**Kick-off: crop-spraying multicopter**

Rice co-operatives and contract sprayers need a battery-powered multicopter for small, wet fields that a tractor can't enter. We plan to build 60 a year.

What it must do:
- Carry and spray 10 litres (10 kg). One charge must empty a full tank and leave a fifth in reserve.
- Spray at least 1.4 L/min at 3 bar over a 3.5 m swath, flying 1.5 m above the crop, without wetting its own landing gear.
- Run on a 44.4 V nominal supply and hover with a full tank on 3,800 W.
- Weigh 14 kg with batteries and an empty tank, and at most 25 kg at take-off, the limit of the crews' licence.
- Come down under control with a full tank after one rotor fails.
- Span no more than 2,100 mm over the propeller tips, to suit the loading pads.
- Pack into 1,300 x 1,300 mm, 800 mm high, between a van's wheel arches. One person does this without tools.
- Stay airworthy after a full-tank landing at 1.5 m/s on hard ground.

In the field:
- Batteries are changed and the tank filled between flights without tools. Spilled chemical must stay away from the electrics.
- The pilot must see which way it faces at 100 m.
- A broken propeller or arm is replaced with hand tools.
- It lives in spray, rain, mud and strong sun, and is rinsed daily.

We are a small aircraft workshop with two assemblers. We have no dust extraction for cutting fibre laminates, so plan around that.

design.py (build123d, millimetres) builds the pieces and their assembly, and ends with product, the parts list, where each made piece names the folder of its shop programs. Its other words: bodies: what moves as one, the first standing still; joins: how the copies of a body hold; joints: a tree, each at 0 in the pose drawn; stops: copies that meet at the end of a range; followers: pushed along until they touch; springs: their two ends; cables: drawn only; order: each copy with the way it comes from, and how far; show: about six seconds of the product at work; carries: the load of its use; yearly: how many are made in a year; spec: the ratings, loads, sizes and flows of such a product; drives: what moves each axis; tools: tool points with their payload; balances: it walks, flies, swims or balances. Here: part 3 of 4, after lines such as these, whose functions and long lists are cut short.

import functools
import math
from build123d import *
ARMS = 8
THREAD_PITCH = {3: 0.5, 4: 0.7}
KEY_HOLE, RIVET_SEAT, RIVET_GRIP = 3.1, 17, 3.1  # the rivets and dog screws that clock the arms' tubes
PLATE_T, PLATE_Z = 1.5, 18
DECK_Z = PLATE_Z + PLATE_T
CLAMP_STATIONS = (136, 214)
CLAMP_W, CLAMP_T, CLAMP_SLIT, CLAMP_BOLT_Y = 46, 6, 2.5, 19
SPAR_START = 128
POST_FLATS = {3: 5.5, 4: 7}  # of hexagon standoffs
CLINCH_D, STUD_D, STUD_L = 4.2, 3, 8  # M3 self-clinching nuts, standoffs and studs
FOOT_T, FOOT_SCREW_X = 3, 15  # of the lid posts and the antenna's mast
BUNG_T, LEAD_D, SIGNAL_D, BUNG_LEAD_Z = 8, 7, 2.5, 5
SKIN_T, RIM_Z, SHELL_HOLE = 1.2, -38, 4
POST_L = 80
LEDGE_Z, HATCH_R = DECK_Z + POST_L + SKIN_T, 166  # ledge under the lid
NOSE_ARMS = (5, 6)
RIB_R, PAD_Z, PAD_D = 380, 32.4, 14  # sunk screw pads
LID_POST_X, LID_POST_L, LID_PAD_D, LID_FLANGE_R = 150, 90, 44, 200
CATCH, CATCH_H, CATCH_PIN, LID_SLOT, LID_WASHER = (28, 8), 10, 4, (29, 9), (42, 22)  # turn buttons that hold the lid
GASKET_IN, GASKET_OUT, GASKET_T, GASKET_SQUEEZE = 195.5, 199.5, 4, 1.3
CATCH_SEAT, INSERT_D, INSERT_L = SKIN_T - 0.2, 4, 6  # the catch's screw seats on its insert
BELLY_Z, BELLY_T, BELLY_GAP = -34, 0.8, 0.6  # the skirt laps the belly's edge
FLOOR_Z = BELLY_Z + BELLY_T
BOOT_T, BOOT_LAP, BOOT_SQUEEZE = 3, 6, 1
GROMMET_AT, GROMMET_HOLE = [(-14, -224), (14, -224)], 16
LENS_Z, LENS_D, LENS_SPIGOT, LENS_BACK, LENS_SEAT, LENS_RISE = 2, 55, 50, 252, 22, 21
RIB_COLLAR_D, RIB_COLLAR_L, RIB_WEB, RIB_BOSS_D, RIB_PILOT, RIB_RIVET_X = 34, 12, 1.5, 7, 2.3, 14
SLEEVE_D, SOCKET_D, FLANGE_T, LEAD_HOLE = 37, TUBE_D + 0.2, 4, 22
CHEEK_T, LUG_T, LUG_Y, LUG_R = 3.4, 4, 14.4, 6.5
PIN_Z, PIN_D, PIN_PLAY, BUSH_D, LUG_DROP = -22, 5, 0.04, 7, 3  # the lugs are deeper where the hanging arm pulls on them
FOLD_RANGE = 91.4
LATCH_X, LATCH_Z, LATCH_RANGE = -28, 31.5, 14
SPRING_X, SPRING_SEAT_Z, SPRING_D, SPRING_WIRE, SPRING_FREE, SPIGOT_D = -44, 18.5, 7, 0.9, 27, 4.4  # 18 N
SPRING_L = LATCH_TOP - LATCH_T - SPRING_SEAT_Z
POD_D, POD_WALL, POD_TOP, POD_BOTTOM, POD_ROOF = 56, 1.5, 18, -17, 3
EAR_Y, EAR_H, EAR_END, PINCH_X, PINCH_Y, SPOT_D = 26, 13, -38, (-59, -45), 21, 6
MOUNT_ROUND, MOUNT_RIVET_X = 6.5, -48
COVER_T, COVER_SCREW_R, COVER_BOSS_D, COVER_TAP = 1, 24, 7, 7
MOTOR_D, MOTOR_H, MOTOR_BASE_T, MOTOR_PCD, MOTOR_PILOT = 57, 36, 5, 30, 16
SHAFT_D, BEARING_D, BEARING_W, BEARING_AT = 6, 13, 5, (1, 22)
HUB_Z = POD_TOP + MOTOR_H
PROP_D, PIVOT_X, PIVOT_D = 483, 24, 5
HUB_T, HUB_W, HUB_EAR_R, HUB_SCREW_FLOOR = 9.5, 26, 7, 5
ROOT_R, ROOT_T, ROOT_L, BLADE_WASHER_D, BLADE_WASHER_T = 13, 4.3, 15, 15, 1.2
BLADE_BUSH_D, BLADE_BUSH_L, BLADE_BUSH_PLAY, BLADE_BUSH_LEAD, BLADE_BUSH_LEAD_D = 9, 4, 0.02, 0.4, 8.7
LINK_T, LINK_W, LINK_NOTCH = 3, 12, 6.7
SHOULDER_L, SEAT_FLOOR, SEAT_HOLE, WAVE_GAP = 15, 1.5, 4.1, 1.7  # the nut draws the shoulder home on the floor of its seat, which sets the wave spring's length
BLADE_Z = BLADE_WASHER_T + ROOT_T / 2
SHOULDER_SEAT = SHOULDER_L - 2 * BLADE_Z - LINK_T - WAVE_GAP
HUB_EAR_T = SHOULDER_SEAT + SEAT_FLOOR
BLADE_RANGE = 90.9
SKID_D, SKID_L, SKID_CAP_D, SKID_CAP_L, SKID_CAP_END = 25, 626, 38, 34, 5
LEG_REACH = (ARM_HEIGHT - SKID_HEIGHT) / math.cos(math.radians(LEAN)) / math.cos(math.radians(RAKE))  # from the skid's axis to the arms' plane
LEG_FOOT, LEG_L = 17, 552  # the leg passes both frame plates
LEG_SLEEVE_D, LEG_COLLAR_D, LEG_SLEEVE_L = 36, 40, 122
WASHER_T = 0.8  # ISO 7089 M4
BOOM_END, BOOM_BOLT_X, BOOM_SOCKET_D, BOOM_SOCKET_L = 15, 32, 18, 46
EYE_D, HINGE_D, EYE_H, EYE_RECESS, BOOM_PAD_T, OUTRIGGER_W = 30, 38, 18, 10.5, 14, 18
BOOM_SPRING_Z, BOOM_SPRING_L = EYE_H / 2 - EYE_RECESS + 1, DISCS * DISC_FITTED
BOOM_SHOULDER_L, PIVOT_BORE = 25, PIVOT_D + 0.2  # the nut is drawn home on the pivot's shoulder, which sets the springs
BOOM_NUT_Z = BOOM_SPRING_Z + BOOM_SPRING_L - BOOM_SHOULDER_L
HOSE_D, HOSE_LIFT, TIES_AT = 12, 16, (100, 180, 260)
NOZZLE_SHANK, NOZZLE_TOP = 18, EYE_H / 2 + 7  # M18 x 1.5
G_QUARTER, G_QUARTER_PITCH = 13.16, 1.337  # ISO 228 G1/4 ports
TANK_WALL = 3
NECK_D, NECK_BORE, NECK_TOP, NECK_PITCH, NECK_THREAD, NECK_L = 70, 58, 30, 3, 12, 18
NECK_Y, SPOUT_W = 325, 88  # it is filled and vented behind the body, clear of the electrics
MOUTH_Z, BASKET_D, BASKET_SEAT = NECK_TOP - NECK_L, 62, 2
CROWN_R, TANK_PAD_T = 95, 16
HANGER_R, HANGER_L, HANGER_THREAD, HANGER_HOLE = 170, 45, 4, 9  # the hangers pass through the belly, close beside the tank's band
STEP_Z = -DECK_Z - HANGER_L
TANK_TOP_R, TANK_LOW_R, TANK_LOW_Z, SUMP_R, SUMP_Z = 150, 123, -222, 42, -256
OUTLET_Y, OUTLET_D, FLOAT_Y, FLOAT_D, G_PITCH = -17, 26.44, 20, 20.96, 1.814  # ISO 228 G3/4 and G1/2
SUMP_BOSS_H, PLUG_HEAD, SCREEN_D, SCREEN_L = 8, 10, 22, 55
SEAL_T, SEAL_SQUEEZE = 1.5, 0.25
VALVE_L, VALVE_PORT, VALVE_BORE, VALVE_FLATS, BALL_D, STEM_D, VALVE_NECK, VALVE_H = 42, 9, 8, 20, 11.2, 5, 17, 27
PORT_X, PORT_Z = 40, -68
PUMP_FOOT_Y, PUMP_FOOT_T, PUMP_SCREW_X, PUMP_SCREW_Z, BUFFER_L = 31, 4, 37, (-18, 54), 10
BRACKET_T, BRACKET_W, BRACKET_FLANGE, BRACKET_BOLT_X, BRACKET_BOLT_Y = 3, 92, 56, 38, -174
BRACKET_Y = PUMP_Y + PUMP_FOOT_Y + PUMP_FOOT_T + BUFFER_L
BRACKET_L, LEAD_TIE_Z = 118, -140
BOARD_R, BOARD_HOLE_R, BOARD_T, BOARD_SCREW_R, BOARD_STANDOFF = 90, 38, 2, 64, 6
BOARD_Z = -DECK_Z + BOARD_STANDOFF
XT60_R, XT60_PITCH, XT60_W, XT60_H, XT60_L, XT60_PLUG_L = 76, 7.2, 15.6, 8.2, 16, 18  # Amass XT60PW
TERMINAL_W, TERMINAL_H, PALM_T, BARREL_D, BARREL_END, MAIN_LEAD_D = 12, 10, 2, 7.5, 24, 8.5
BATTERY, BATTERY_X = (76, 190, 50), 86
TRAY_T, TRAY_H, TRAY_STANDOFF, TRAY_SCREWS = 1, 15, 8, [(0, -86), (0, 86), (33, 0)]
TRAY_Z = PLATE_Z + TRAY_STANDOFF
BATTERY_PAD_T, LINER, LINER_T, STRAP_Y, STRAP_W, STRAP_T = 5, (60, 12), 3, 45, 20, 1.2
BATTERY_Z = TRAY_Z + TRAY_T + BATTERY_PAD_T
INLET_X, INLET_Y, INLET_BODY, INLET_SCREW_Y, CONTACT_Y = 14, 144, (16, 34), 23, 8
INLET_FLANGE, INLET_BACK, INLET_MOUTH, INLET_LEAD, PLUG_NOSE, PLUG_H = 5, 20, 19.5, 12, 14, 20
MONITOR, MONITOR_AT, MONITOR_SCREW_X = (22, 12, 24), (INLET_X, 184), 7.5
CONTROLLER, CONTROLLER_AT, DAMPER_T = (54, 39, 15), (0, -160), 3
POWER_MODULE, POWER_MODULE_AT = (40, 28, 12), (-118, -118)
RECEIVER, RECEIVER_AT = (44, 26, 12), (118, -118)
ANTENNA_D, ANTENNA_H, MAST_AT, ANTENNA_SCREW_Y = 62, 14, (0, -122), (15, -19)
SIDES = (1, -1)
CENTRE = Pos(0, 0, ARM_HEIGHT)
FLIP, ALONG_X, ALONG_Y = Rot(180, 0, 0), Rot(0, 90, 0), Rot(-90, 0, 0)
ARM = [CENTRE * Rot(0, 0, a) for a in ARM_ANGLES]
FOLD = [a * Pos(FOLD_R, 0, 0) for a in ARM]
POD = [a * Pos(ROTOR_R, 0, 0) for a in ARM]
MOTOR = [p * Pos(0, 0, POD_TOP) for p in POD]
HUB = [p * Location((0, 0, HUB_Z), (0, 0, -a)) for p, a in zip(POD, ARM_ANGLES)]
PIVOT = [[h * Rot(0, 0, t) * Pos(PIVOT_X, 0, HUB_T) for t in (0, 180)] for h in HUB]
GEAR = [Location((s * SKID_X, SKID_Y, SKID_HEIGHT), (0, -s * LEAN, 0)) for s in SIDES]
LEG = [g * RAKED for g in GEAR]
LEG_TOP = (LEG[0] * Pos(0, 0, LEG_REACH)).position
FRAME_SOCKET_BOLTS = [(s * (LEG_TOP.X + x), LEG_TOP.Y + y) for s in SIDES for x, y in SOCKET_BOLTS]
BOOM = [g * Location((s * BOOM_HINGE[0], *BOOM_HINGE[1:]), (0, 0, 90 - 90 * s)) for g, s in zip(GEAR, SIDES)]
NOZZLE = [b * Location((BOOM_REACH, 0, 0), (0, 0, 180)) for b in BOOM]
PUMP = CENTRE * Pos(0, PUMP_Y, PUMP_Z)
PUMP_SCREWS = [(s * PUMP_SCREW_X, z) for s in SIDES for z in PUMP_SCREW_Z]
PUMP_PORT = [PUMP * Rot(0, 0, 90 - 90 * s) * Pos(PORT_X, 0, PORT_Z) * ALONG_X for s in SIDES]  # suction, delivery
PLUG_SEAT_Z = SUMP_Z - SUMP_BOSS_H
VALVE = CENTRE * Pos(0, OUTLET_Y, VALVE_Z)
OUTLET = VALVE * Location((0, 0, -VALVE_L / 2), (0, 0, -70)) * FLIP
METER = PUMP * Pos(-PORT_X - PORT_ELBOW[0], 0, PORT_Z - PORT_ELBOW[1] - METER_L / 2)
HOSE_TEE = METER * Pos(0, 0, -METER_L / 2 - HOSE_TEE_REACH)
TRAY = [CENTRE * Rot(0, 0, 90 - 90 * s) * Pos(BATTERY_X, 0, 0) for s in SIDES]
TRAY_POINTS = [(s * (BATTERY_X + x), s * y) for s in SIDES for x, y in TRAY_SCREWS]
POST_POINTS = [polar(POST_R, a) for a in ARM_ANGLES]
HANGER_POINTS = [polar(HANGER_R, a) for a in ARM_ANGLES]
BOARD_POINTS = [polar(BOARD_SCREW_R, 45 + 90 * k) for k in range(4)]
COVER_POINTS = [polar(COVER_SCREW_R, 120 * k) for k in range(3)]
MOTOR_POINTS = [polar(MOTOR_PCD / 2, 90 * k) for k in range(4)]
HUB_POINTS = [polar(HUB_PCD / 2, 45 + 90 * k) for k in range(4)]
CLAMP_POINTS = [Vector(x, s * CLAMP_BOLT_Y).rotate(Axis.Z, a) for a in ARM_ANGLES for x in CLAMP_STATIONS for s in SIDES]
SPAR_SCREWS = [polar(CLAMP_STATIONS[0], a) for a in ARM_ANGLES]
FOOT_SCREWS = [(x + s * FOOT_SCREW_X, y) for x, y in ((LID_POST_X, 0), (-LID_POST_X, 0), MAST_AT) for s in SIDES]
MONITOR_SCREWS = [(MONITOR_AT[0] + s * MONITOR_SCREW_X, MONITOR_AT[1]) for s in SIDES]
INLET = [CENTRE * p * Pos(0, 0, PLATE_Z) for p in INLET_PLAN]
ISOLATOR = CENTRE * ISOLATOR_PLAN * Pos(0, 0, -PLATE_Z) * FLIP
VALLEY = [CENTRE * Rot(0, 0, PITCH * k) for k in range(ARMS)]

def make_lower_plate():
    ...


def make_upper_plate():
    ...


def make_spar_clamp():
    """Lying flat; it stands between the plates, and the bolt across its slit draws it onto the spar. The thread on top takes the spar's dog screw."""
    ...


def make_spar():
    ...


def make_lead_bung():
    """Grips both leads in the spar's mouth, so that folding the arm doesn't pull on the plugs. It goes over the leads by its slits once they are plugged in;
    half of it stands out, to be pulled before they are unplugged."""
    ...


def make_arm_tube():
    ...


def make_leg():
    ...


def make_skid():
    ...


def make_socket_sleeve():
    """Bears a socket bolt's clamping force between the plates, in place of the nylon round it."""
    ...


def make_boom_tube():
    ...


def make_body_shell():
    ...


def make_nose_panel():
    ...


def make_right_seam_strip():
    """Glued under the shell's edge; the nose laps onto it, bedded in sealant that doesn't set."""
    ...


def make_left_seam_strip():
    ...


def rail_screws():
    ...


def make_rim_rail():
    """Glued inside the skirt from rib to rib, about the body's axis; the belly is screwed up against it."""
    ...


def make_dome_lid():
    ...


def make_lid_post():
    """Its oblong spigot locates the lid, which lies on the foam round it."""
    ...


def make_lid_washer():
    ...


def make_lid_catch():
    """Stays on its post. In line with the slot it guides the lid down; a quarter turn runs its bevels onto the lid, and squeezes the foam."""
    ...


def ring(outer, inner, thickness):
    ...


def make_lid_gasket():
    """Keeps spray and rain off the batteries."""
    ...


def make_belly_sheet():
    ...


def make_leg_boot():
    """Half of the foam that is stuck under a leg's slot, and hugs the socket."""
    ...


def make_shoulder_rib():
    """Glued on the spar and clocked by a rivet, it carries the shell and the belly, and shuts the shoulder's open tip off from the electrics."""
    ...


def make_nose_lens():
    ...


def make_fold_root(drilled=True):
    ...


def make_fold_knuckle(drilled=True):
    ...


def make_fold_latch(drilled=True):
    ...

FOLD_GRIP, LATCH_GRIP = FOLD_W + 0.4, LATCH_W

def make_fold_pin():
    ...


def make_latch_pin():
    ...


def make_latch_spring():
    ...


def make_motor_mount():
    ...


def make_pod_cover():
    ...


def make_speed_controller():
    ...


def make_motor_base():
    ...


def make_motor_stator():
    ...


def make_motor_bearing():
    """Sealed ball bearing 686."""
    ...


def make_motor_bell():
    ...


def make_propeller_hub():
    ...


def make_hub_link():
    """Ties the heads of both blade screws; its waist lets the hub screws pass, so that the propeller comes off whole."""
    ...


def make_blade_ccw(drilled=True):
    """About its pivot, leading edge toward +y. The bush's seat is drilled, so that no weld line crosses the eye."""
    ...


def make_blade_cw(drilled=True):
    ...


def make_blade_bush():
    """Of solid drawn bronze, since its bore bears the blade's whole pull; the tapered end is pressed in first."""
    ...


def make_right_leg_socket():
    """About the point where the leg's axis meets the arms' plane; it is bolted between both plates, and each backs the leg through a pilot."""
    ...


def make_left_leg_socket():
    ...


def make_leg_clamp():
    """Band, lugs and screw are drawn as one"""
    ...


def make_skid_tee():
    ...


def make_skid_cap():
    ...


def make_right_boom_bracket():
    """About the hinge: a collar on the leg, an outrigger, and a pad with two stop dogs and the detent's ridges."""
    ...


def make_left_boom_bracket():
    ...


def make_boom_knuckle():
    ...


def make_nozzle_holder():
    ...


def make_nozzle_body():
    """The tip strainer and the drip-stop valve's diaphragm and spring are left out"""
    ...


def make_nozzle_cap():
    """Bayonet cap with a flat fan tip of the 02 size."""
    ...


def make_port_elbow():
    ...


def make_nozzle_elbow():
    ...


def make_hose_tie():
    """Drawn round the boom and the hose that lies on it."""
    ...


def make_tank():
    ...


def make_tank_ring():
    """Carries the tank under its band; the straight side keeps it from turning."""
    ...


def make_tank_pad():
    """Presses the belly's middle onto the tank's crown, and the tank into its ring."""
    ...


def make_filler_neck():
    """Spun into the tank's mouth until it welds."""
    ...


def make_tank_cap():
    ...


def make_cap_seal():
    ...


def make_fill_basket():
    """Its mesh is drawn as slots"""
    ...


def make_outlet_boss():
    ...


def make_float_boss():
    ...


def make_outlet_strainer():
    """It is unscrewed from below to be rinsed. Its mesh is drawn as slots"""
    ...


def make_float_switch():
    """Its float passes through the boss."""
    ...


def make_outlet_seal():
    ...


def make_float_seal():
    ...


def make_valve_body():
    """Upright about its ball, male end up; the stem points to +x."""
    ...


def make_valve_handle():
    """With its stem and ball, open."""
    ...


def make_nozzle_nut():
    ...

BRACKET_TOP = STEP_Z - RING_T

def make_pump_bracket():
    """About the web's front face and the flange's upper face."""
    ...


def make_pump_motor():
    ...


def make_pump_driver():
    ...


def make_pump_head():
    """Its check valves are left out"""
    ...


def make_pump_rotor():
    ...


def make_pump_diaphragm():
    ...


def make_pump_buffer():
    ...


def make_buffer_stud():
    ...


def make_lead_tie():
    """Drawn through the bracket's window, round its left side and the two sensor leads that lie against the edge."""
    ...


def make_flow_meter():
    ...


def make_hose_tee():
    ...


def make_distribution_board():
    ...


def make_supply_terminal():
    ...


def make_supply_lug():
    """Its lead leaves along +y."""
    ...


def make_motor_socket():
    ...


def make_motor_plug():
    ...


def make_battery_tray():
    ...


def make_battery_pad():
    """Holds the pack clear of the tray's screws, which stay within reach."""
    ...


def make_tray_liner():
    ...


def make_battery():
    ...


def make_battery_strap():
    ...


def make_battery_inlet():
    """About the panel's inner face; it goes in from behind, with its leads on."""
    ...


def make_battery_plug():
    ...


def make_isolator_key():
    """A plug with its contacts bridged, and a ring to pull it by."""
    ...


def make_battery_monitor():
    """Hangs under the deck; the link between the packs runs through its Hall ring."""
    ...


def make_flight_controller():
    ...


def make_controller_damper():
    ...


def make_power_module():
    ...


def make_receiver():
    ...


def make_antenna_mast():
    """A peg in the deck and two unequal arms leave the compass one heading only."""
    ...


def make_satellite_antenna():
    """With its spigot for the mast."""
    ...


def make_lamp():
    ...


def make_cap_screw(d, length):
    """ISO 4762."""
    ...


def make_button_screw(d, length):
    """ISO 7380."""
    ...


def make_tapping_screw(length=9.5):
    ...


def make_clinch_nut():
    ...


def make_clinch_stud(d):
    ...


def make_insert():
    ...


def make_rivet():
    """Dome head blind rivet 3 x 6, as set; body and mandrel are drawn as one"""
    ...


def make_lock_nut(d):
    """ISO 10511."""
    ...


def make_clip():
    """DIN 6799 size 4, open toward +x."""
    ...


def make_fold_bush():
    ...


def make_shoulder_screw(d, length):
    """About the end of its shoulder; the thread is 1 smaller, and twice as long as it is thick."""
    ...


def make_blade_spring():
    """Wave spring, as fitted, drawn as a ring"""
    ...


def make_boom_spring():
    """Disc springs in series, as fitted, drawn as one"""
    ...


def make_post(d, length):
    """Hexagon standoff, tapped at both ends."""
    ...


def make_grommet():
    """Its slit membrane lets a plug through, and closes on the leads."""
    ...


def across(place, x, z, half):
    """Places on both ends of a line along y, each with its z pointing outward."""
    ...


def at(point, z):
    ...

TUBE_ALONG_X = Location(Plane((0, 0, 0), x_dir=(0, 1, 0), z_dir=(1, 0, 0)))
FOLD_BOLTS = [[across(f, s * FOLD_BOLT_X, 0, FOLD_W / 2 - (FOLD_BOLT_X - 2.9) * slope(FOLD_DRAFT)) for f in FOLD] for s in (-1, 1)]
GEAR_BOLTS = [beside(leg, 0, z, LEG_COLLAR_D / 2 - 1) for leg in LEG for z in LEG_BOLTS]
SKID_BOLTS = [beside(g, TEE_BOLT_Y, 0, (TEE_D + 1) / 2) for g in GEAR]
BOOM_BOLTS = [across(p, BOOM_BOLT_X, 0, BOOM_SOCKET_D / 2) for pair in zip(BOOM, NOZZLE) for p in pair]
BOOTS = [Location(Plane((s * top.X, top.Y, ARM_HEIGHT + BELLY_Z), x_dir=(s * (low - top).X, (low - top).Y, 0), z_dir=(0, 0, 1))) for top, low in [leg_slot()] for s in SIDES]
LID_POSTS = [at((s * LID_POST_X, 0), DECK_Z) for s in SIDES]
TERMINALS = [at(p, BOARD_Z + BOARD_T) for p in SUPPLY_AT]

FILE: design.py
LINERS = [t * Location(Plane((s * x, s * y, TRAY_Z + TRAY_H - LINER[1] / 2), x_dir=way, z_dir=Vector(way).rotate(Axis.Z, 90 * s))) for t in TRAY for s in SIDES
          for x, y, way in ((0, -BATTERY[1] / 2 - LINER_T, (1, 0, 0)), *((BATTERY[0] / 2 + LINER_T, e * STRAP_Y, (0, 1, 0)) for e in SIDES))]
LENS = CENTRE * Pos(0, -LENS_BACK, LENS_Z) * Rot(90, 0, 0)
BUFFERS = [PUMP * Pos(x, PUMP_FOOT_Y + PUMP_FOOT_T, z) * ALONG_Y for x, z in PUMP_SCREWS]

if __name__ == "__main__":
    clamp, spar, rib, root, knuckle, latch = make_spar_clamp(), make_spar(), make_shoulder_rib(), make_fold_root(), make_fold_knuckle(), make_fold_latch()
    fold_pin, latch_pin, spring, clip, bush, arm_tube = make_fold_pin(), make_latch_pin(), make_latch_spring(), make_clip(), make_fold_bush(), make_arm_tube()
    mount, cover, esc = make_motor_mount(), make_pod_cover(), make_speed_controller()
    base, stator, bearing, bell = make_motor_base(), make_motor_stator(), make_motor_bearing(), make_motor_bell()
    hub, link, blade_ccw, blade_cw, pivot_screw = make_propeller_hub(), make_hub_link(), make_blade_ccw(), make_blade_cw(), make_shoulder_screw(PIVOT_D, SHOULDER_L)
    blade_washer, wave_spring, blade_bush = ring(BLADE_WASHER_D, 5.3, BLADE_WASHER_T), make_blade_spring(), make_blade_bush()
    boom_washer, leg_washer, sleeve, leg_clamp, boot = ring(10, 5.3, 1), ring(9, 4.3, WASHER_T), make_socket_sleeve(), make_leg_clamp(), make_leg_boot()
    leg, skid, tee, skid_cap = make_leg(), make_skid(), make_skid_tee(), make_skid_cap()
    boom_knuckle, boom_tube, holder, tie = make_boom_knuckle(), make_boom_tube(), make_nozzle_holder(), make_hose_tie()
    nozzle, nozzle_cap, nozzle_elbow, port_elbow = make_nozzle_body(), make_nozzle_cap(), make_nozzle_elbow(), make_port_elbow()
    tray, pad, battery, strap, inlet, battery_plug = make_battery_tray(), make_battery_pad(), make_battery(), make_battery_strap(), make_battery_inlet(), make_battery_plug()
    socket, plug, buffer, stud, grommet = make_motor_socket(), make_motor_plug(), make_pump_buffer(), make_buffer_stud(), make_grommet()

    bung, boom_spring, nozzle_nut, rail, rivet = make_lead_bung(), make_boom_spring(), make_nozzle_nut(), make_rim_rail(), make_rivet()
    lid_post, lid_washer, catch, lid_screw, insert = make_lid_post(), make_lid_washer(), make_lid_catch(), make_shoulder_screw(CATCH_PIN, CATCH_H), make_insert()
    post, tapping_screw, clinch_nut, clinch_stud = make_post(STUD_D, POST_L), make_tapping_screw(), make_clinch_nut(), make_clinch_stud(STUD_D)
    hanger, hanger_stud = make_post(HANGER_THREAD, HANGER_L), make_clinch_stud(HANGER_THREAD)
    terminal, lug, boom_pivot = make_supply_terminal(), make_supply_lug(), make_shoulder_screw(PIVOT_D, BOOM_SHOULDER_L)
    board_standoff, tray_standoff, liner = ring(CLINCH_D, 3, BOARD_STANDOFF), ring(CLINCH_D, 3, TRAY_STANDOFF), make_tray_liner()
    assembly = Compound(children=[
        at((0, 0), -DECK_Z) * make_lower_plate(),  # Lower plate-1
        at((0, 0), PLATE_Z) * make_upper_plate(),  # Upper plate-1
        *[a * Pos(x - CLAMP_T / 2, 0, 0) * TUBE_ALONG_X * clamp for a in ARM for x in CLAMP_STATIONS],  # Spar clamp
        *[at(p, DECK_Z) * make_cap_screw(3, 45) for p in CLAMP_POINTS],  # Clamp bolt
        *[at(p, -DECK_Z) * FLIP * clinch_nut for p in CLAMP_POINTS],  # Clamp nut
        *[a * Pos(SPAR_START, 0, 0) * TUBE_ALONG_X * spar for a in ARM],  # Spar
        *[at(p, DECK_Z) * make_button_screw(3, 6) for p in SPAR_SCREWS],  # Spar screw
        *[a * Pos(SPAR_START - BUNG_T / 2, 0, 0) * TUBE_ALONG_X * bung for a in ARM],  # Lead bung
        *[a * Pos(RIB_R, 0, 0) * rib for a in ARM],  # Shoulder rib
        *[a * Pos(RIB_R + RIB_RIVET_X, 0, RIVET_SEAT) * rivet for a in ARM],  # Rib rivet
        *[at(p, DECK_Z) * post for p in POST_POINTS],  # Ledge post
        *[at(p, PLATE_Z) * clinch_stud for p in POST_POINTS],  # Post stud
        *[p * lid_post for p in LID_POSTS],  # Lid post
        *[p * Pos(0, 0, LID_POST_L + CATCH_SEAT) * insert for p in LID_POSTS],  # Lid insert
        *[at(p, DECK_Z + FOOT_T) * make_button_screw(3, 8) for p in FOOT_SCREWS[:4]],  # Lid post screw
        *[at(p, PLATE_Z) * FLIP * clinch_nut for p in FOOT_SCREWS],  # Deck nut
        CENTRE * make_body_shell(),  # Body shell-1
        CENTRE * make_nose_panel(),  # Nose panel-1
        CENTRE * make_right_seam_strip(),  # Right seam strip-1
        CENTRE * make_left_seam_strip(),  # Left seam strip-1
        *[v * rail for v in VALLEY],  # Rim rail
        CENTRE * make_dome_lid(),  # Dome lid-1
        at((0, 0), LEDGE_Z) * make_lid_gasket(),  # Lid gasket-1
        *[p * Pos(0, 0, LID_POST_L - GASKET_T + GASKET_SQUEEZE) * lid_washer for p in LID_POSTS],  # Lid washer
        *[p * Pos(0, 0, LID_POST_L + SKIN_T) * catch for p in LID_POSTS],  # Lid catch
        *[p * Pos(0, 0, LID_POST_L + CATCH_SEAT) * lid_screw for p in LID_POSTS],  # Lid screw
        *[at(p, LEDGE_Z) * make_button_screw(3, 8) for p in POST_POINTS],  # Ledge screw
        *[a * Pos(RIB_R, 0, PAD_Z) * tapping_screw for a in ARM],  # Shell screw
        at((0, 0), BELLY_Z) * make_belly_sheet(),  # Belly sheet-1
        *[a * Pos(RIB_R, 0, BELLY_Z) * FLIP * tapping_screw for a in ARM],  # Belly screw
        *[v * Pos(p.X, p.Y, BELLY_Z) * FLIP * make_tapping_screw(6.5) for v in VALLEY for p in rail_screws()],  # Rail screw
        *[p * half * boot for p in BOOTS for half in (Pos(0, 0, -BOOT_T), FLIP)],  # Leg boot
        *[at(p, FLOOR_Z) * grommet for p in GROMMET_AT],  # Grommet
        LENS * make_nose_lens(),  # Nose lens-1
        LENS * make_lamp(),  # Lamp-1
        *[f * root for f in FOLD],  # Fold root
        *[f * knuckle for f in FOLD],  # Fold knuckle
        *[f * latch for f in FOLD],  # Fold latch
        *[f * Pos(0, 0, PIN_Z) * ALONG_Y * fold_pin for f in FOLD],  # Fold pin
        *[f * Pos(LATCH_X, 0, LATCH_Z) * ALONG_Y * latch_pin for f in FOLD],  # Latch pin
        *[p * Rot(0, 0, 180) * clip for f in FOLD for p in across(f, 0, PIN_Z, FOLD_GRIP / 2)],  # Fold clip
        *[p * Rot(0, 0, 180) * clip for f in FOLD for p in across(f, LATCH_X, LATCH_Z, LATCH_GRIP / 2)],  # Latch clip
        *[p * bush for f in FOLD for p in across(f, 0, PIN_Z, LUG_Y)],  # Fold bush
        *[f * Pos(SPRING_X, 0, SPRING_SEAT_Z) * spring for f in FOLD],  # Latch spring
        *[p[0] * make_cap_screw(3, 45) for half in FOLD_BOLTS for p in half],  # Fold bolt
        *[p[1] * make_lock_nut(3) for half in FOLD_BOLTS for p in half],  # Fold nut
        *[f * Pos(FLANGE_T, 0, 0) * TUBE_ALONG_X * arm_tube for f in FOLD],  # Arm tube
        *[p * mount for p in POD],  # Motor mount
        *[p * Pos(x, PINCH_Y, EAR_H / 2) * make_cap_screw(3, 14) for p in POD for x in PINCH_X],  # Pinch screw
        *[p * Pos(MOUNT_RIVET_X, 0, RIVET_SEAT) * rivet for p in POD],  # Mount rivet
        *[p * Pos(0, 0, POD_BOTTOM - COVER_T) * cover for p in POD],  # Pod cover
        *[p * Pos(c.X, c.Y, POD_BOTTOM - COVER_T) * FLIP * make_button_screw(3, 6) for p in POD for c in COVER_POINTS],  # Cover screw
        *[p * Pos(0, 0, POD_BOTTOM) * esc for p in POD],  # Speed controller
        *[m * base for m in MOTOR],  # Motor base
        *[m * stator for m in MOTOR],  # Motor stator
        *[m * Pos(0, 0, z) * bearing for m in MOTOR for z in BEARING_AT],  # Motor bearing
        *[h * Pos(0, 0, -MOTOR_H) * bell for h in HUB],  # Motor bell
        *[m * Pos(p.X, p.Y, -POD_ROOF) * FLIP * make_cap_screw(3, 8) for m in MOTOR for p in MOTOR_POINTS],  # Motor screw
        *[h * hub for h in HUB],  # Propeller hub
        *[h * Pos(p.X, p.Y, HUB_SCREW_FLOOR) * make_cap_screw(3, 10) for h in HUB for p in HUB_POINTS],  # Hub screw
        *[h * Pos(0, 0, HUB_T + 2 * BLADE_Z) * link for h in HUB],  # Hub link
        *[p * Pos(0, 0, BLADE_Z) * blade_ccw for pair in PIVOT[0::2] for p in pair],  # Blade CCW
        *[p * Pos(0, 0, BLADE_Z) * blade_cw for pair in PIVOT[1::2] for p in pair],  # Blade CW
        *[p * Pos(0, 0, BLADE_Z - BLADE_BUSH_L / 2) * blade_bush for pair in PIVOT for p in pair],  # Blade bush
        *[p * Pos(0, 0, z) * blade_washer for pair in PIVOT for z in (0, BLADE_WASHER_T + ROOT_T) for p in pair],  # Blade washer
        *[p * Pos(0, 0, 2 * BLADE_Z + LINK_T) * wave_spring for pair in PIVOT for p in pair],  # Blade spring
        *[p * Pos(0, 0, -SHOULDER_SEAT) * pivot_screw for pair in PIVOT for p in pair],  # Blade screw
        *[p * Pos(0, 0, -HUB_EAR_T) * FLIP * make_lock_nut(4) for pair in PIVOT for p in pair],  # Blade nut
        Pos(LEG_TOP) * make_right_leg_socket(),  # Right leg socket-1
        Pos(-LEG_TOP.X, LEG_TOP.Y, LEG_TOP.Z) * make_left_leg_socket(),  # Left leg socket-1
        *[at(p, -PLATE_Z) * sleeve for p in FRAME_SOCKET_BOLTS],  # Socket sleeve
        *[at(p, DECK_Z) * make_cap_screw(4, 45) for p in FRAME_SOCKET_BOLTS],  # Socket bolt
        *[at(p, -DECK_Z) * FLIP * make_lock_nut(4) for p in FRAME_SOCKET_BOLTS],  # Socket nut
        *[p * Pos(0, 0, LEG_FOOT) * leg for p in LEG],  # Leg
        *[p * Pos(0, 0, LEG_REACH - LEG_SLEEVE_L) * leg_clamp for p in LEG],  # Leg clamp
        *[g * tee for g in GEAR],  # Skid tee
        *[g * ALONG_Y * Pos(0, 0, -SKID_L / 2) * skid for g in GEAR],  # Skid
        *[p * skid_cap for g in GEAR for p in across(g, 0, 0, SKID_L / 2)],  # Skid cap
        *[p * leg_washer for pair in GEAR_BOLTS for p in pair],  # Leg washer
        *[p[0] * Pos(0, 0, WASHER_T) * make_cap_screw(4, 50) for p in GEAR_BOLTS],  # Leg bolt
        *[p[1] * Pos(0, 0, WASHER_T) * make_lock_nut(4) for p in GEAR_BOLTS],  # Leg nut
        *[p * leg_washer for pair in SKID_BOLTS for p in pair],  # Skid washer
        *[p[0] * Pos(0, 0, WASHER_T) * make_cap_screw(4, 45) for p in SKID_BOLTS],  # Skid bolt
        *[p[1] * Pos(0, 0, WASHER_T) * make_lock_nut(4) for p in SKID_BOLTS],  # Skid nut
        BOOM[0] * make_right_boom_bracket(),  # Right boom bracket-1
        BOOM[1] * Rot(0, 0, 180) * make_left_boom_bracket(),  # Left boom bracket-1
        *[b * boom_knuckle for b in BOOM],  # Boom knuckle
        *[b * Pos(0, 0, EYE_H / 2 - EYE_RECESS) * boom_washer for b in BOOM],  # Boom washer
        *[b * Pos(0, 0, BOOM_SPRING_Z) * boom_spring for b in BOOM],  # Boom spring
        *[b * Pos(0, 0, BOOM_NUT_Z) * boom_pivot for b in BOOM],  # Boom pivot
        *[b * Pos(0, 0, BOOM_NUT_Z) * FLIP * leg_washer for b in BOOM],  # Boom pivot washer
        *[b * Pos(0, 0, BOOM_NUT_Z - WASHER_T) * FLIP * make_lock_nut(4) for b in BOOM],  # Boom pivot nut
        *[b * Pos(BOOM_END, 0, 0) * TUBE_ALONG_X * boom_tube for b in BOOM],  # Boom tube
        *[p[0] * make_cap_screw(3, 25) for p in BOOM_BOLTS],  # Boom bolt
        *[p[1] * make_lock_nut(3) for p in BOOM_BOLTS],  # Boom nut
        *[b * Pos(x, 0, 0) * tie for b in BOOM for x in TIES_AT],  # Hose tie
        *[n * holder for n in NOZZLE],  # Nozzle holder
        *[n * Rot(0, 0, 90 + 90 * s) * nozzle for n, s in zip(NOZZLE, SIDES)],  # Nozzle body
        *[n * Rot(0, 0, 90) * nozzle_cap for n in NOZZLE],  # Nozzle cap
        *[n * Pos(0, 0, EYE_H / 2) * FLIP * nozzle_nut for n in NOZZLE],  # Nozzle nut
        *[n * Pos(0, 0, NOZZLE_TOP) * nozzle_elbow for n in NOZZLE],  # Nozzle elbow
        CENTRE * make_tank(),  # Tank-1
        at((0, 0), -DECK_Z - TANK_PAD_T) * make_tank_pad(),  # Tank pad-1
        at((0, 0), BRACKET_TOP) * make_tank_ring(),  # Tank ring-1
        *[at(p, STEP_Z) * hanger for p in HANGER_POINTS],  # Tank hanger
        *[at(p, -PLATE_Z) * FLIP * hanger_stud for p in HANGER_POINTS],  # Hanger stud
        *[at(p, BRACKET_TOP) * FLIP * make_button_screw(HANGER_THREAD, 8) for p in HANGER_POINTS],  # Ring screw
        at((0, NECK_Y), NECK_TOP) * make_filler_neck(),  # Filler neck-1
        at((0, NECK_Y), NECK_TOP) * make_tank_cap(),  # Tank cap-1
        at((0, NECK_Y), NECK_TOP) * make_cap_seal(),  # Cap seal-1
        at((0, NECK_Y), NECK_TOP - BASKET_SEAT) * make_fill_basket(),  # Fill basket-1
        at((0, OUTLET_Y), SUMP_Z) * make_outlet_boss(),  # Outlet boss-1
        at((0, OUTLET_Y), PLUG_SEAT_Z) * make_outlet_strainer(),  # Outlet strainer-1
        at((0, OUTLET_Y), PLUG_SEAT_Z - SEAL_T) * make_outlet_seal(),  # Outlet seal-1
        VALVE * make_valve_body(),  # Valve body-1
        VALVE * make_valve_handle(),  # Valve handle-1
        at((0, FLOAT_Y), SUMP_Z) * make_float_boss(),  # Float boss-1
        at((0, FLOAT_Y), PLUG_SEAT_Z) * make_float_switch(),  # Float switch-1
        at((0, FLOAT_Y), PLUG_SEAT_Z - SEAL_T) * make_float_seal(),  # Float seal-1
        at((0, BRACKET_Y), BRACKET_TOP) * make_pump_bracket(),  # Pump bracket-1
        *[at((s * BRACKET_BOLT_X, BRACKET_BOLT_Y), BRACKET_TOP - BRACKET_T) * FLIP * make_button_screw(4, 12) for s in SIDES],  # Bracket bolt
        *[at((s * BRACKET_BOLT_X, BRACKET_BOLT_Y), STEP_Z) * make_lock_nut(4) for s in SIDES],  # Bracket nut
        *[b * buffer for b in BUFFERS],  # Pump buffer
        *[b * end * stud for b in BUFFERS for end in (Pos(), Pos(0, 0, BUFFER_L) * FLIP)],  # Buffer stud
        *[b * Pos(0, 0, BUFFER_L + BRACKET_T) * make_lock_nut(4) for b in BUFFERS],  # Buffer nut
        *[b * Pos(0, 0, -PUMP_FOOT_T) * FLIP * make_lock_nut(4) for b in BUFFERS],  # Pump nut
        at((0, BRACKET_Y), LEAD_TIE_Z) * make_lead_tie(),  # Lead tie-1
        PUMP * make_pump_motor(),  # Pump motor-1
        PUMP * make_pump_driver(),  # Pump driver-1
        PUMP * make_pump_head(),  # Pump head-1
        PUMP * make_pump_rotor(),  # Pump rotor-1
        PUMP * make_pump_diaphragm(),  # Pump diaphragm-1
        *[p * port_elbow for p in (OUTLET, *PUMP_PORT)],  # Port elbow
        METER * make_flow_meter(),  # Flow meter-1
        HOSE_TEE * make_hose_tee(),  # Hose tee-1
        at((0, 0), BOARD_Z) * make_distribution_board(),  # Distribution board-1
        *[at(p, -DECK_Z) * board_standoff for p in BOARD_POINTS],  # Board standoff
        *[at(p, BOARD_Z + BOARD_T) * make_button_screw(3, 6) for p in BOARD_POINTS],  # Board screw
        *[a * Pos(XT60_R, 0, BOARD_Z + BOARD_T + XT60_H / 2) * socket for a in ARM],  # Motor socket
        *[a * Pos(XT60_R, 0, BOARD_Z + BOARD_T + XT60_H / 2) * plug for a in ARM],  # Motor plug
        *[t * terminal for t in TERMINALS],  # Supply terminal
        *[t * Pos(0, 0, TERMINAL_H) * lug for t in TERMINALS],  # Supply lug
        *[t * Pos(0, 0, TERMINAL_H + PALM_T) * make_button_screw(6, 10) for t in TERMINALS],  # Terminal screw
        *[at(p, PLATE_Z) * tray_standoff for p in TRAY_POINTS],  # Tray standoff
        *[t * Pos(0, 0, TRAY_Z) * tray for t in TRAY],  # Battery tray
        *[at(p, TRAY_Z + TRAY_T) * make_button_screw(3, 6) for p in TRAY_POINTS],  # Tray screw
        *[t * Pos(0, 0, TRAY_Z + TRAY_T) * pad for t in TRAY],  # Battery pad
        *[p * liner for p in LINERS],  # Tray liner
        *[t * Pos(0, 0, BATTERY_Z) * battery for t in TRAY],  # Battery
        *[t * Pos(0, s * STRAP_Y, TRAY_Z) * strap for t in TRAY for s in SIDES],  # Battery strap
        *[p * inlet for p in INLET],  # Battery inlet
        *[p * battery_plug for p in INLET],  # Battery plug
        ISOLATOR * inlet,  # Isolator socket-1
        ISOLATOR * make_isolator_key(),  # Isolator key-1
        *[p * Pos(0, s * INLET_SCREW_Y, PLATE_T) * make_button_screw(3, 6) for p in (*INLET, ISOLATOR) for s in SIDES],  # Inlet screw
        at(MONITOR_AT, PLATE_Z) * make_battery_monitor(),  # Battery monitor-1
        *[at(p, DECK_Z) * make_button_screw(3, 6) for p in MONITOR_SCREWS],  # Monitor screw
        at(CONTROLLER_AT, DECK_Z) * make_controller_damper(),  # Controller damper-1
        at(CONTROLLER_AT, DECK_Z + DAMPER_T) * make_flight_controller(),  # Flight controller-1
        at(POWER_MODULE_AT, DECK_Z) * make_power_module(),  # Power module-1
        at(RECEIVER_AT, DECK_Z) * make_receiver(),  # Receiver-1
        at(MAST_AT, DECK_Z) * make_antenna_mast(),  # Antenna mast-1
        *[at(p, DECK_Z + FOOT_T) * make_button_screw(3, 8) for p in FOOT_SCREWS[4:]],  # Mast screw
        at(MAST_AT, DECK_Z + POST_L) * make_satellite_antenna(),  # Satellite antenna-1
        *[at(MAST_AT, DECK_Z + POST_L) * Pos(0, y, 2) * tapping_screw for y in ANTENNA_SCREW_Y],  # Antenna screw
    ])


def copies(piece, count, first=1):
    return [f"{piece}-{first + i}" for i in range(count)]


def of(k, piece, each=1):
    """The copies of a piece on arm or side k."""
    return copies(piece, each, k * each + 1)


def one(k, piece):
    return f"{piece}-{k + 1}"


def blades(k):
    return of(k // 2, "Blade CW" if k % 2 else "Blade CCW", 2)


def spot(place, *point):
    return [round(v, 3) for v in (place * Pos(*point)).position] if point else [round(v, 3) for v in place.position]


def heading(place, *way):
    return [round(v, 6) for v in ((place * Pos(*way)).position - place.position).normalized()]


def made(folder, material, finish, **more):
    return {"folder": folder, "material": material, "finish": finish, **more}


def unit(name, material, finish, grams, *threads, **more):
    return {"bought": name, "material": material, "finish": finish, "grams": grams, **({"threads": list(threads)} if threads else {}), **more}


def thread(male, d, pitch, start, end):
    return {"male": male, "d": d, "pitch": pitch, "from": list(start), "to": list(end)}


def spacer(d, length, grams):
    return unit(f"hexagon standoff M{d} x {length}, female-female, {POST_FLATS[d]} across flats, aluminium", "aluminium", "black anodised", grams,
                thread(False, d, THREAD_PITCH[d], (0, 0, 0), (0, 0, 9)), thread(False, d, THREAD_PITCH[d], (0, 0, length), (0, 0, length - 9)))


def shoulder_screw(d, length, grams):
    return unit(f"shoulder screw {d} x {length}, M{d - 1}, A2-70", "stainless steel A2", "stainless steel", grams,
                thread(True, d - 1, THREAD_PITCH[d - 1], (0, 0, (1 - d) / 2), (0, 0, 2 - 2 * d)))


def plug_thread(d):
    return thread(True, d, G_PITCH, (0, 0, 0), (0, 0, SUMP_BOSS_H + TANK_WALL))


def weld_boss(size, d, grams):
    return unit(f"spin-weld boss for polyethylene tanks, {size}", "HDPE", BLACK, grams, thread(False, d, G_PITCH, (0, 0, -SUMP_BOSS_H), (0, 0, TANK_WALL)))


ALLOY, NYLON, ANODISED, BLACK, CREAM = "aluminium 7075-T6", "PA6-GF30", "black anodised", "black plastic", "#eeeedd plastic"
MOTOR_UNIT = "brushless outrunner motor 5015, 170 KV, 44.4 V, 30 A, shaft 6"
PUMP_UNIT = "diaphragm pump with brushless motor and driver, 36 to 60 V, 60 W, 3.5 L/min, 6 bar, ports G1/4"
NOZZLE_UNIT = "spray nozzle body G1/4, shank M18 x 1.5, with drip-stop valve, 50 mesh tip strainer, bayonet cap and flat fan tip 110-02"
BUFFER_UNIT = "rubber buffer mount 10 x 10 M4, two studs 10 mm"
CAP_UNIT, VALVE_UNIT = "tank cap 70 x 3 with seal and one-way vent", "mini ball valve G1/4, male to female, T handle, PP, 10 bar"
POWER_PLUG = "keyed, with data pins, 180 A, 300 A for a minute, 6 AWG"
PORT_THREAD = thread(True, G_QUARTER, G_QUARTER_PITCH, (0, 0, 0), (0, 0, -7))
STAINLESS = {"material": "stainless steel A2", "finish": "stainless steel"}
# Every steel screw that goes into tapped metal, and not into a lock nut, gets medium thread locker; the joins leave it out
STANDARD = {
    "ISO4762 M3x8": ["Motor screw"], "ISO4762 M3x10": ["Hub screw"], "ISO4762 M3x14": ["Pinch screw"], "ISO4762 M3x25": ["Boom bolt"], "ISO4762 M3x45": ["Clamp bolt", "Fold bolt"],
    "ISO4762 M4x45": ["Socket bolt", "Skid bolt"], "ISO4762 M4x50": ["Leg bolt"],
    "ISO7380 M3x6": ["Cover screw", "Board screw", "Tray screw", "Spar screw", "Inlet screw", "Monitor screw"],
    "ISO7380 M3x8": ["Ledge screw", "Lid post screw", "Mast screw"], f"ISO7380 M{HANGER_THREAD}x8": ["Ring screw"], "ISO7380 M4x12": ["Bracket bolt"], "ISO7380 M6x10": ["Terminal screw"],
    "TAPPING 2.9x6.5": ["Rail screw"], "TAPPING 2.9x9.5": ["Shell screw", "Belly screw", "Antenna screw"], "ISO10511 M3": ["Fold nut", "Boom nut"],
    "ISO10511 M4": ["Socket nut", "Leg nut", "Skid nut", "Bracket nut", "Blade nut", "Buffer nut", "Pump nut", "Boom pivot nut"], "DIN6799 4": ["Fold clip", "Latch clip"],
    "ISO7089 M4": ["Leg washer", "Skid washer", "Boom pivot washer"], "ISO7089 M5": ["Boom washer"],
}
CLINCHED = {"CLINCH M3": ["Clamp nut", "Deck nut"], f"STUD M3x{STUD_L}": ["Post stud"], f"STUD M{HANGER_THREAD}x{STUD_L}": ["Hanger stud"],
            f"STANDOFF M3x{BOARD_STANDOFF}": ["Board standoff"], f"STANDOFF M3x{TRAY_STANDOFF}": ["Tray standoff"]}
PIECES = {
    "Lower plate": made("lower_plate", ALLOY, ANODISED), "Upper plate": made("upper_plate", ALLOY, ANODISED),
    "Spar clamp": made("spar_clamp", "aluminium 6061-T6", ANODISED), "Spar": unit("woven carbon tube 30 x 1, 386 long, cut, drilled and sealed", "carbon fibre", BLACK, 56), "Shoulder rib": made("shoulder_rib", "PA12", BLACK),
    "Body shell": made("body_shell", "ASA", "white plastic"), "Nose panel": made("nose_panel", "ASA", "#e0281e plastic"), "Dome lid": made("dome_lid", "ASA", "white plastic"),
    "Lid gasket": made("lid_gasket", "foam", "white foam"), "Belly sheet": made("belly_sheet", "ASA", BLACK), "Nose lens": made("nose_lens", "PC", "#f4e6e0 plastic"),
    "Fold root": made("fold_root", NYLON, CREAM), "Fold knuckle": made("fold_knuckle", NYLON, CREAM), "Fold latch": made("fold_latch", NYLON, CREAM),
    "Fold pin": made("fold_pin", "stainless steel 420", "stainless steel"), "Latch pin": made("latch_pin", "stainless steel 420", "stainless steel"),
    "Latch spring": made("latch_spring", "stainless steel 304", "stainless steel"), "Arm tube": unit("woven carbon tube 30 x 1, 150 long, cut, drilled and sealed", "carbon fibre", BLACK, 22),
    "Motor mount": made("motor_mount", "aluminium 6061-T6", ANODISED), "Pod cover": made("pod_cover", "aluminium 5052-H32", ANODISED),
    "Propeller hub": made("propeller_hub", ALLOY, ANODISED), "Hub link": made("hub_link", ALLOY, ANODISED),
    "Blade CCW": made("blade_ccw", NYLON, "#55595c plastic"), "Blade CW": made("blade_cw", NYLON, "#55595c plastic"),
    "Blade bush": made("blade_bush", "phosphor bronze", "bronze"),
    "Right leg socket": made("right_leg_socket", "PA12", BLACK), "Left leg socket": made("left_leg_socket", "PA12", BLACK),
    "Leg": made("leg", ALLOY, ANODISED), "Skid": made("skid", ALLOY, "grey anodised"), "Skid tee": made("skid_tee", "PA12", BLACK),
    "Right boom bracket": made("right_boom_bracket", "PA12", "dark grey plastic"), "Left boom bracket": made("left_boom_bracket", "PA12", "dark grey plastic"),
    "Boom knuckle": made("boom_knuckle", "PA12", "white plastic"), "Boom tube": made("boom_tube", ALLOY, ANODISED), "Nozzle holder": made("nozzle_holder", "PA12", "dark grey plastic"),
    "Tank": made("tank", "HDPE", "#b42014 plastic"),

    "Tank ring": made("tank_ring", ALLOY, ANODISED), "Tank pad": made("tank_pad", "foam", "black foam"), "Pump bracket": made("pump_bracket", "aluminium 5052-H32", ANODISED),
    "Distribution board": made("distribution_board", "FR4", "black plastic"), "Battery tray": made("battery_tray", "aluminium 5052-H32", ANODISED),
    "Battery pad": made("battery_pad", "foam", "black foam"), "Tray liner": made("tray_liner", "foam", "black foam"),
    "Controller damper": made("controller_damper", "foam", "grey foam"), "Lead bung": made("lead_bung", "rubber EPDM", "black rubber"),
    "Right seam strip": made("right_seam_strip", "PA12", "white plastic"), "Left seam strip": made("left_seam_strip", "PA12", "white plastic"),
    "Rim rail": made("rim_rail", "PA12", BLACK), "Leg boot": made("leg_boot", "foam", "black foam"), "Socket sleeve": made("socket_sleeve", ALLOY, ANODISED),
    "Lid post": made("lid_post", "PA12", "white plastic"), "Lid catch": made("lid_catch", "PA12", "white plastic"), "Lid washer": made("lid_washer", "foam", "white foam"),
    "Antenna mast": made("antenna_mast", "PA12", BLACK),
    **{piece: {"bought": name, **STAINLESS} for name, pieces in STANDARD.items() for piece in pieces},
    **{piece: {"bought": name, "material": "stainless steel 420, hardened", "finish": "stainless steel"}  # harder than the 7075 that they clinch into
       for name, pieces in CLINCHED.items() for piece in pieces},
    **dict.fromkeys(("Rib rivet", "Mount rivet"), unit("blind rivet 3 x 6, dome, aluminium, grip 1.5 to 3.5", "aluminium AlMg3.5", ANODISED, 0.3, set=True)),
    "Boom spring": unit("stack of 6 disc springs 15 x 5.2 x 0.5 in series, free length 6, 280 N", "stainless spring steel", "stainless steel", 3.7, flexible=True),
    "Boom pivot": shoulder_screw(PIVOT_D, BOOM_SHOULDER_L, 6.3), "Ledge post": spacer(STUD_D, POST_L, 5.5), "Tank hanger": spacer(HANGER_THREAD, HANGER_L, 4.6),
    "Lid screw": shoulder_screw(CATCH_PIN, CATCH_H, 2.1), "Lid insert": {"bought": f"INSERT M3x{INSERT_L}"},
    "Leg clamp": unit("seat-post clamp 34.9, with its M5 screw", "aluminium 6061", ANODISED, 17),
    "Grommet": unit("rubber grommet with slit membrane, hole 16, bore 13, flange 20, 1 mm panel", "rubber EPDM", "black rubber", 0.9, flexible=True),
    "Fold bush": unit("flanged plain bush 5 x 7 x 5, flange 11, plastic", "filled pa6 with solid lubricant", "dark grey plastic", 0.22),
    "Blade spring": unit("crest-to-crest wave spring for bore 8 and shaft 5, free length 2.8, 30 N at 1.7", "stainless spring steel", "stainless steel", 0.1, flexible=True),
    "Blade screw": shoulder_screw(PIVOT_D, SHOULDER_L, 4.7),
    "Blade washer": unit("plastic washer M5, 5.3 x 15 x 1.2, wide, nylon", "PA6", "white plastic", 0.21),
    "Motor base": unit(MOTOR_UNIT, "aluminium 7075", ANODISED, 30, *(thread(False, 3, 0.5, (p.X, p.Y, 0), (p.X, p.Y, MOTOR_BASE_T)) for p in MOTOR_POINTS)),
    "Motor stator": unit(MOTOR_UNIT, "copper on silicon steel", "copper", 104), "Motor bearing": unit(MOTOR_UNIT, "stainless steel", "stainless steel", 2.7),
    "Motor bell": unit(MOTOR_UNIT, "aluminium and steel", ANODISED, 66, *(thread(False, 3, 0.5, (p.X, p.Y, MOTOR_H), (p.X, p.Y, MOTOR_H - 6)) for p in HUB_POINTS)),
    "Speed controller": unit("brushless speed controller 60 V 40 A, 100 V surge, potted", "potted circuit board", BLACK, 30),
    "Skid cap": unit("rubber ferrule for 25 tube, 38 x 34", "rubber EPDM", "black rubber", 26),
    **dict.fromkeys(("Hose tie", "Lead tie"), unit("cable tie 3.6 x 140, nylon, 180 N", "pa66", BLACK, 0.6, flexible=True)),
    "Nozzle body": unit(NOZZLE_UNIT, "acetal (POM)", BLACK, 32, thread(False, G_QUARTER, G_QUARTER_PITCH, (0, 0, NOZZLE_TOP), (0, 0, NOZZLE_TOP - 10)),
                        thread(True, NOZZLE_SHANK, 1.5, (0, 0, NOZZLE_TOP), (0, 0, 4))),
    "Nozzle nut": unit("bulkhead nut M18 x 1.5, PP", "PP", "white plastic", 1.4, thread(False, NOZZLE_SHANK, 1.5, (0, 0, 0), (0, 0, -6))),
    "Nozzle cap": unit(NOZZLE_UNIT, "acetal (POM)", BLACK, 8),
    "Nozzle elbow": unit("push-in swivel elbow G1/4 with face seal, 12 mm tube, long, acetal, 10 bar", "acetal (POM)", "white plastic", 24, PORT_THREAD),
    "Port elbow": unit("push-in swivel elbow G1/4 with face seal, 12 mm tube, acetal, 10 bar", "acetal (POM)", BLACK, 12, PORT_THREAD),
    "Hose tee": unit("push-in tee, 12 mm tube, acetal, 10 bar", "acetal (POM)", BLACK, 18),
    "Flow meter": unit("turbine flow meter 0.3 to 6 L/min, 5 V, 12 mm stems", "PA12", "clear", 18),
    "Tank cap": unit(CAP_UNIT, "PP", BLACK, 28, thread(False, NECK_D, NECK_PITCH, (0, 0, -NECK_THREAD), (0, 0, 0))), "Cap seal": unit(CAP_UNIT, "rubber EPDM", "black rubber", 2),
    "Filler neck": unit("spin-weld neck for polyethylene tanks, thread 70 x 3", "HDPE", BLACK, 22, thread(True, NECK_D, NECK_PITCH, (0, 0, 0), (0, 0, 2 - NECK_L))),
    "Fill basket": unit("filler strainer basket for a 70 neck, 18 mesh", "PP", "white plastic", 14),
    "Outlet boss": weld_boss("G3/4", OUTLET_D, 5), "Float boss": weld_boss("G1/2", FLOAT_D, 4),
    "Outlet strainer": unit("screw-in tank strainer G3/4, 50 mesh, outlet G1/4", "PP", BLACK, 14, plug_thread(OUTLET_D),
                            thread(False, G_QUARTER, G_QUARTER_PITCH, (0, 0, -PLUG_HEAD), (0, 0, VALVE_PORT - PLUG_HEAD + 0.5))),
    "Outlet seal": unit("flat sealing washer G3/4, 26.5 x 34.5 x 1.5, EPDM", "rubber EPDM", "black rubber", 0.7),
    "Valve body": unit(VALVE_UNIT, "PP", "grey plastic", 9, thread(True, G_QUARTER, G_QUARTER_PITCH, (0, 0, VALVE_L / 2), (0, 0, VALVE_L / 2 - VALVE_PORT)),
                       thread(False, G_QUARTER, G_QUARTER_PITCH, (0, 0, -VALVE_L / 2), (0, 0, VALVE_PORT - VALVE_L / 2))),
    "Valve handle": unit(VALVE_UNIT, "PP", "grey plastic", 2),
    "Float switch": unit("float switch G1/2, fitted from outside, normally open", "PP", "white plastic", 11, plug_thread(FLOAT_D)),
    "Float seal": unit("flat sealing washer G1/2, 21 x 29 x 1.5, EPDM", "rubber EPDM", "black rubber", 0.5),
    "Pump motor": unit(PUMP_UNIT, "steel and copper", "#c4c8c6 paint", 230), "Pump driver": unit(PUMP_UNIT, "potted circuit board", BLACK, 35),
    "Pump head": unit(PUMP_UNIT, "PP", BLACK, 150, *(thread(False, G_QUARTER, G_QUARTER_PITCH, (s * PORT_X, 0, PORT_Z), (s * (PORT_X - 9), 0, PORT_Z)) for s in SIDES)),
    "Pump rotor": unit(PUMP_UNIT, "steel and magnets", "steel", 110), "Pump diaphragm": unit(PUMP_UNIT, "rubber EPDM", "black rubber", 8),
    "Pump buffer": unit(BUFFER_UNIT, "rubber CR", "black rubber", 0.7), "Buffer stud": unit(BUFFER_UNIT, "zinc steel", "zinc steel", 1.5, thread(True, 4, 0.7, (0, 0, 0), (0, 0, -10))),
    "Lamp": unit("LED status lamp 5 V 1 W, sealed, 44 mm", "PC", "white plastic", 18),
    "Motor socket": unit("XT60PW board socket, 60 A", "PA6 and brass", "yellow plastic", 3.5), "Motor plug": unit("XT60 cable plug, 60 A", "PA6 and brass", "yellow plastic", 3.5),
    "Battery": unit("lithium polymer battery 6S 22.2 V 12 Ah 25 C, with thermistor, balance lead and a protection board that cuts off charging and only warns in flight",
                    "lithium polymer cells", "dark grey plastic", 1540),
    "Battery strap": unit("hook-and-loop battery strap 20 x 350", "webbing", "black fabric", 5, flexible=True),
    **dict.fromkeys(("Battery inlet", "Isolator socket"), unit(f"anti-spark panel socket, {POWER_PLUG}", "PA6 and brass", "yellow plastic", 34,
                    *(thread(False, 3, 0.5, (0, s * INLET_SCREW_Y, 0), (0, s * INLET_SCREW_Y, -INLET_FLANGE)) for s in SIDES))),
    "Battery plug": unit(f"anti-spark cable plug, {POWER_PLUG}", "PA6 and brass", "yellow plastic", 30),
    "Isolator key": unit("anti-spark loop key with pull ring, 180 A, 300 A for a minute", "PA6 and brass", "red plastic", 36),
    "Supply terminal": unit("solder-in screw terminal M6, 12 x 12 x 10, 250 A", "brass, tinned", "tin", 10, thread(False, 6, 1, (0, 0, TERMINAL_H), (0, 0, 0.5))),
    "Supply lug": unit("crimp lug for 6 AWG, hole M6, 30 long", "copper, tinned", "tin", 4.9),
    "Battery monitor": unit("battery monitor with Hall current ring 300 A and two pack data inputs, 5 V, potted", "potted circuit board", BLACK, 11,
                            *(thread(False, 3, 0.5, (s * MONITOR_SCREW_X, 0, 0), (s * MONITOR_SCREW_X, 0, -6)) for s in SIDES)),
    "Flight controller": unit("flight controller with gyroscopes, accelerometers and barometer, 5 V 3 W, sealed to IP65", "aluminium case", "dark grey anodised", 55),
    "Power module": unit("power module 18 to 100 V in, two redundant outputs 5 V 3 A, potted", "aluminium case", ANODISED, 25),
    "Receiver": unit("radio receiver 2.4 GHz, 5 V, with telemetry, sealed to IP65", "ABS case", BLACK, 15),
    "Satellite antenna": unit("satellite positioning antenna with compass, 5 V, 62 mm, sealed", "ABS case", BLACK, 38),
}

BODIES, JOINS, JOINTS, STOPS, FOLLOWERS, SPRINGS, DRIVES = {"frame": []}, [], [], [], [], [], []
for k, (fold, pod) in enumerate(zip(FOLD, POD)):
    n = k + 1
    root_k, knuckle_k, latch_k = one(k, "Fold root"), one(k, "Fold knuckle"), one(k, "Fold latch")
    BODIES[f"latch {n}"] = [latch_k]
    BODIES[f"arm {n}"] = [knuckle_k, one(ARMS + k, "Fold bolt"), one(ARMS + k, "Fold nut"), *of(k, "Fold bush", 2), one(k, "Arm tube"), one(k, "Motor mount"),
                          *of(k, "Pinch screw", 2), one(k, "Mount rivet"), one(k, "Pod cover"), *of(k, "Cover screw", 3), one(k, "Speed controller"),
                          one(k, "Motor base"), one(k, "Motor stator"), *of(k, "Motor bearing", 2), *of(k, "Motor screw", 4)]
    BODIES[f"rotor {n}"] = [one(k, "Motor bell"), one(k, "Propeller hub"), *of(k, "Hub screw", 4), one(k, "Hub link"), *of(k, "Blade washer", 4), *of(k, "Blade spring", 2),
                            *of(k, "Blade screw", 2), *of(k, "Blade nut", 2)]
    JOINS += [*([c, one(k, "Spar"), "clamp"] for c in of(k, "Spar clamp", 2)), [one(k, "Shoulder rib"), one(k, "Spar"), "glue"], [root_k, one(k, "Spar"), "glue"],
              [knuckle_k, one(k, "Arm tube"), "glue"], [one(k, "Motor mount"), one(k, "Arm tube"), "clamp"], *([b, knuckle_k, "press"] for b in of(k, "Fold bush", 2)),
              [one(k, "Speed controller"), one(k, "Pod cover"), "glue"], [one(k, "Motor socket"), "Distribution board-1", "solder"],
              [one(k, "Rib rivet"), one(k, "Spar"), "stake"], [one(k, "Mount rivet"), one(k, "Arm tube"), "stake"],
              [one(k, "Rim rail"), "Nose panel-1" if k == NOSE_ARMS[1] else "Body shell-1", "glue"],
              [one(k, "Post stud"), "Upper plate-1", "press"], [one(k, "Hanger stud"), "Lower plate-1", "press"],
              [one(k, "Lead bung"), one(k, "Spar"), "press"], [one(k, "Motor plug"), one(k, "Motor socket"), "press"]]  # the plug's sprung contacts hold it
    JOINTS += [
        {"name": f"latch {n}", "type": "hinge", "on": "frame", "moves": f"latch {n}", "at": spot(fold, LATCH_X, 0, LATCH_Z), "axis": heading(fold, 0, -1, 0), "range": [0, LATCH_RANGE]},
        {"name": f"fold {n}", "type": "hinge", "on": "frame", "moves": f"arm {n}", "at": spot(fold, 0, 0, PIN_Z), "axis": heading(fold, 0, 1, 0), "range": [0, FOLD_RANGE],
         "after": {f"latch {n}": LATCH_RANGE}, "holds_by": [latch_k, knuckle_k]},
        {"name": f"rotor {n}", "type": "hinge", "on": f"arm {n}", "moves": f"rotor {n}", "at": spot(pod, 0, 0, HUB_Z), "axis": [0, 0, -1 if k % 2 else 1]},
    ]
    for blade, bush_copy, pivot, washer_copy, letter in zip(blades(k), of(k, "Blade bush", 2), PIVOT[k], of(k, "Blade washer", 4), "ab"):
        BODIES[f"blade {n}{letter}"] = [blade, bush_copy]
        JOINS.append([bush_copy, blade, "press"])
        JOINTS.append({"name": f"blade {n}{letter}", "type": "hinge", "on": f"rotor {n}", "moves": f"blade {n}{letter}", "at": spot(pivot), "axis": [0, 0, 1],
                       "range": [-BLADE_RANGE, BLADE_RANGE], "holds_by": [blade, washer_copy]})
    STOPS += [{"joint": f"fold {n}", "at": end, "between": [knuckle_k, root_k]} for end in (0, FOLD_RANGE)]
    STOPS += [{"joint": f"latch {n}", "at": end, "between": [latch_k, root_k]} for end in (0, LATCH_RANGE)]
    SPRINGS.append({"copy": one(k, "Latch spring"), "from": ["frame", spot(fold, SPRING_X, 0, SPRING_SEAT_Z)], "to": [f"latch {n}", spot(fold, SPRING_X, 0, SPRING_SEAT_Z + SPRING_L)]})
    # 170 rpm a volt gives 0.056 N m an ampere: 1.0 N m at 18 A, 1.6 at 30 A; 6,100 rpm under load
    DRIVES.append({"joint": f"rotor {n}", "by": [one(k, "Motor stator"), one(k, "Motor bell")], "rated": 1.0, "peak": 1.6, "speed": 36600})
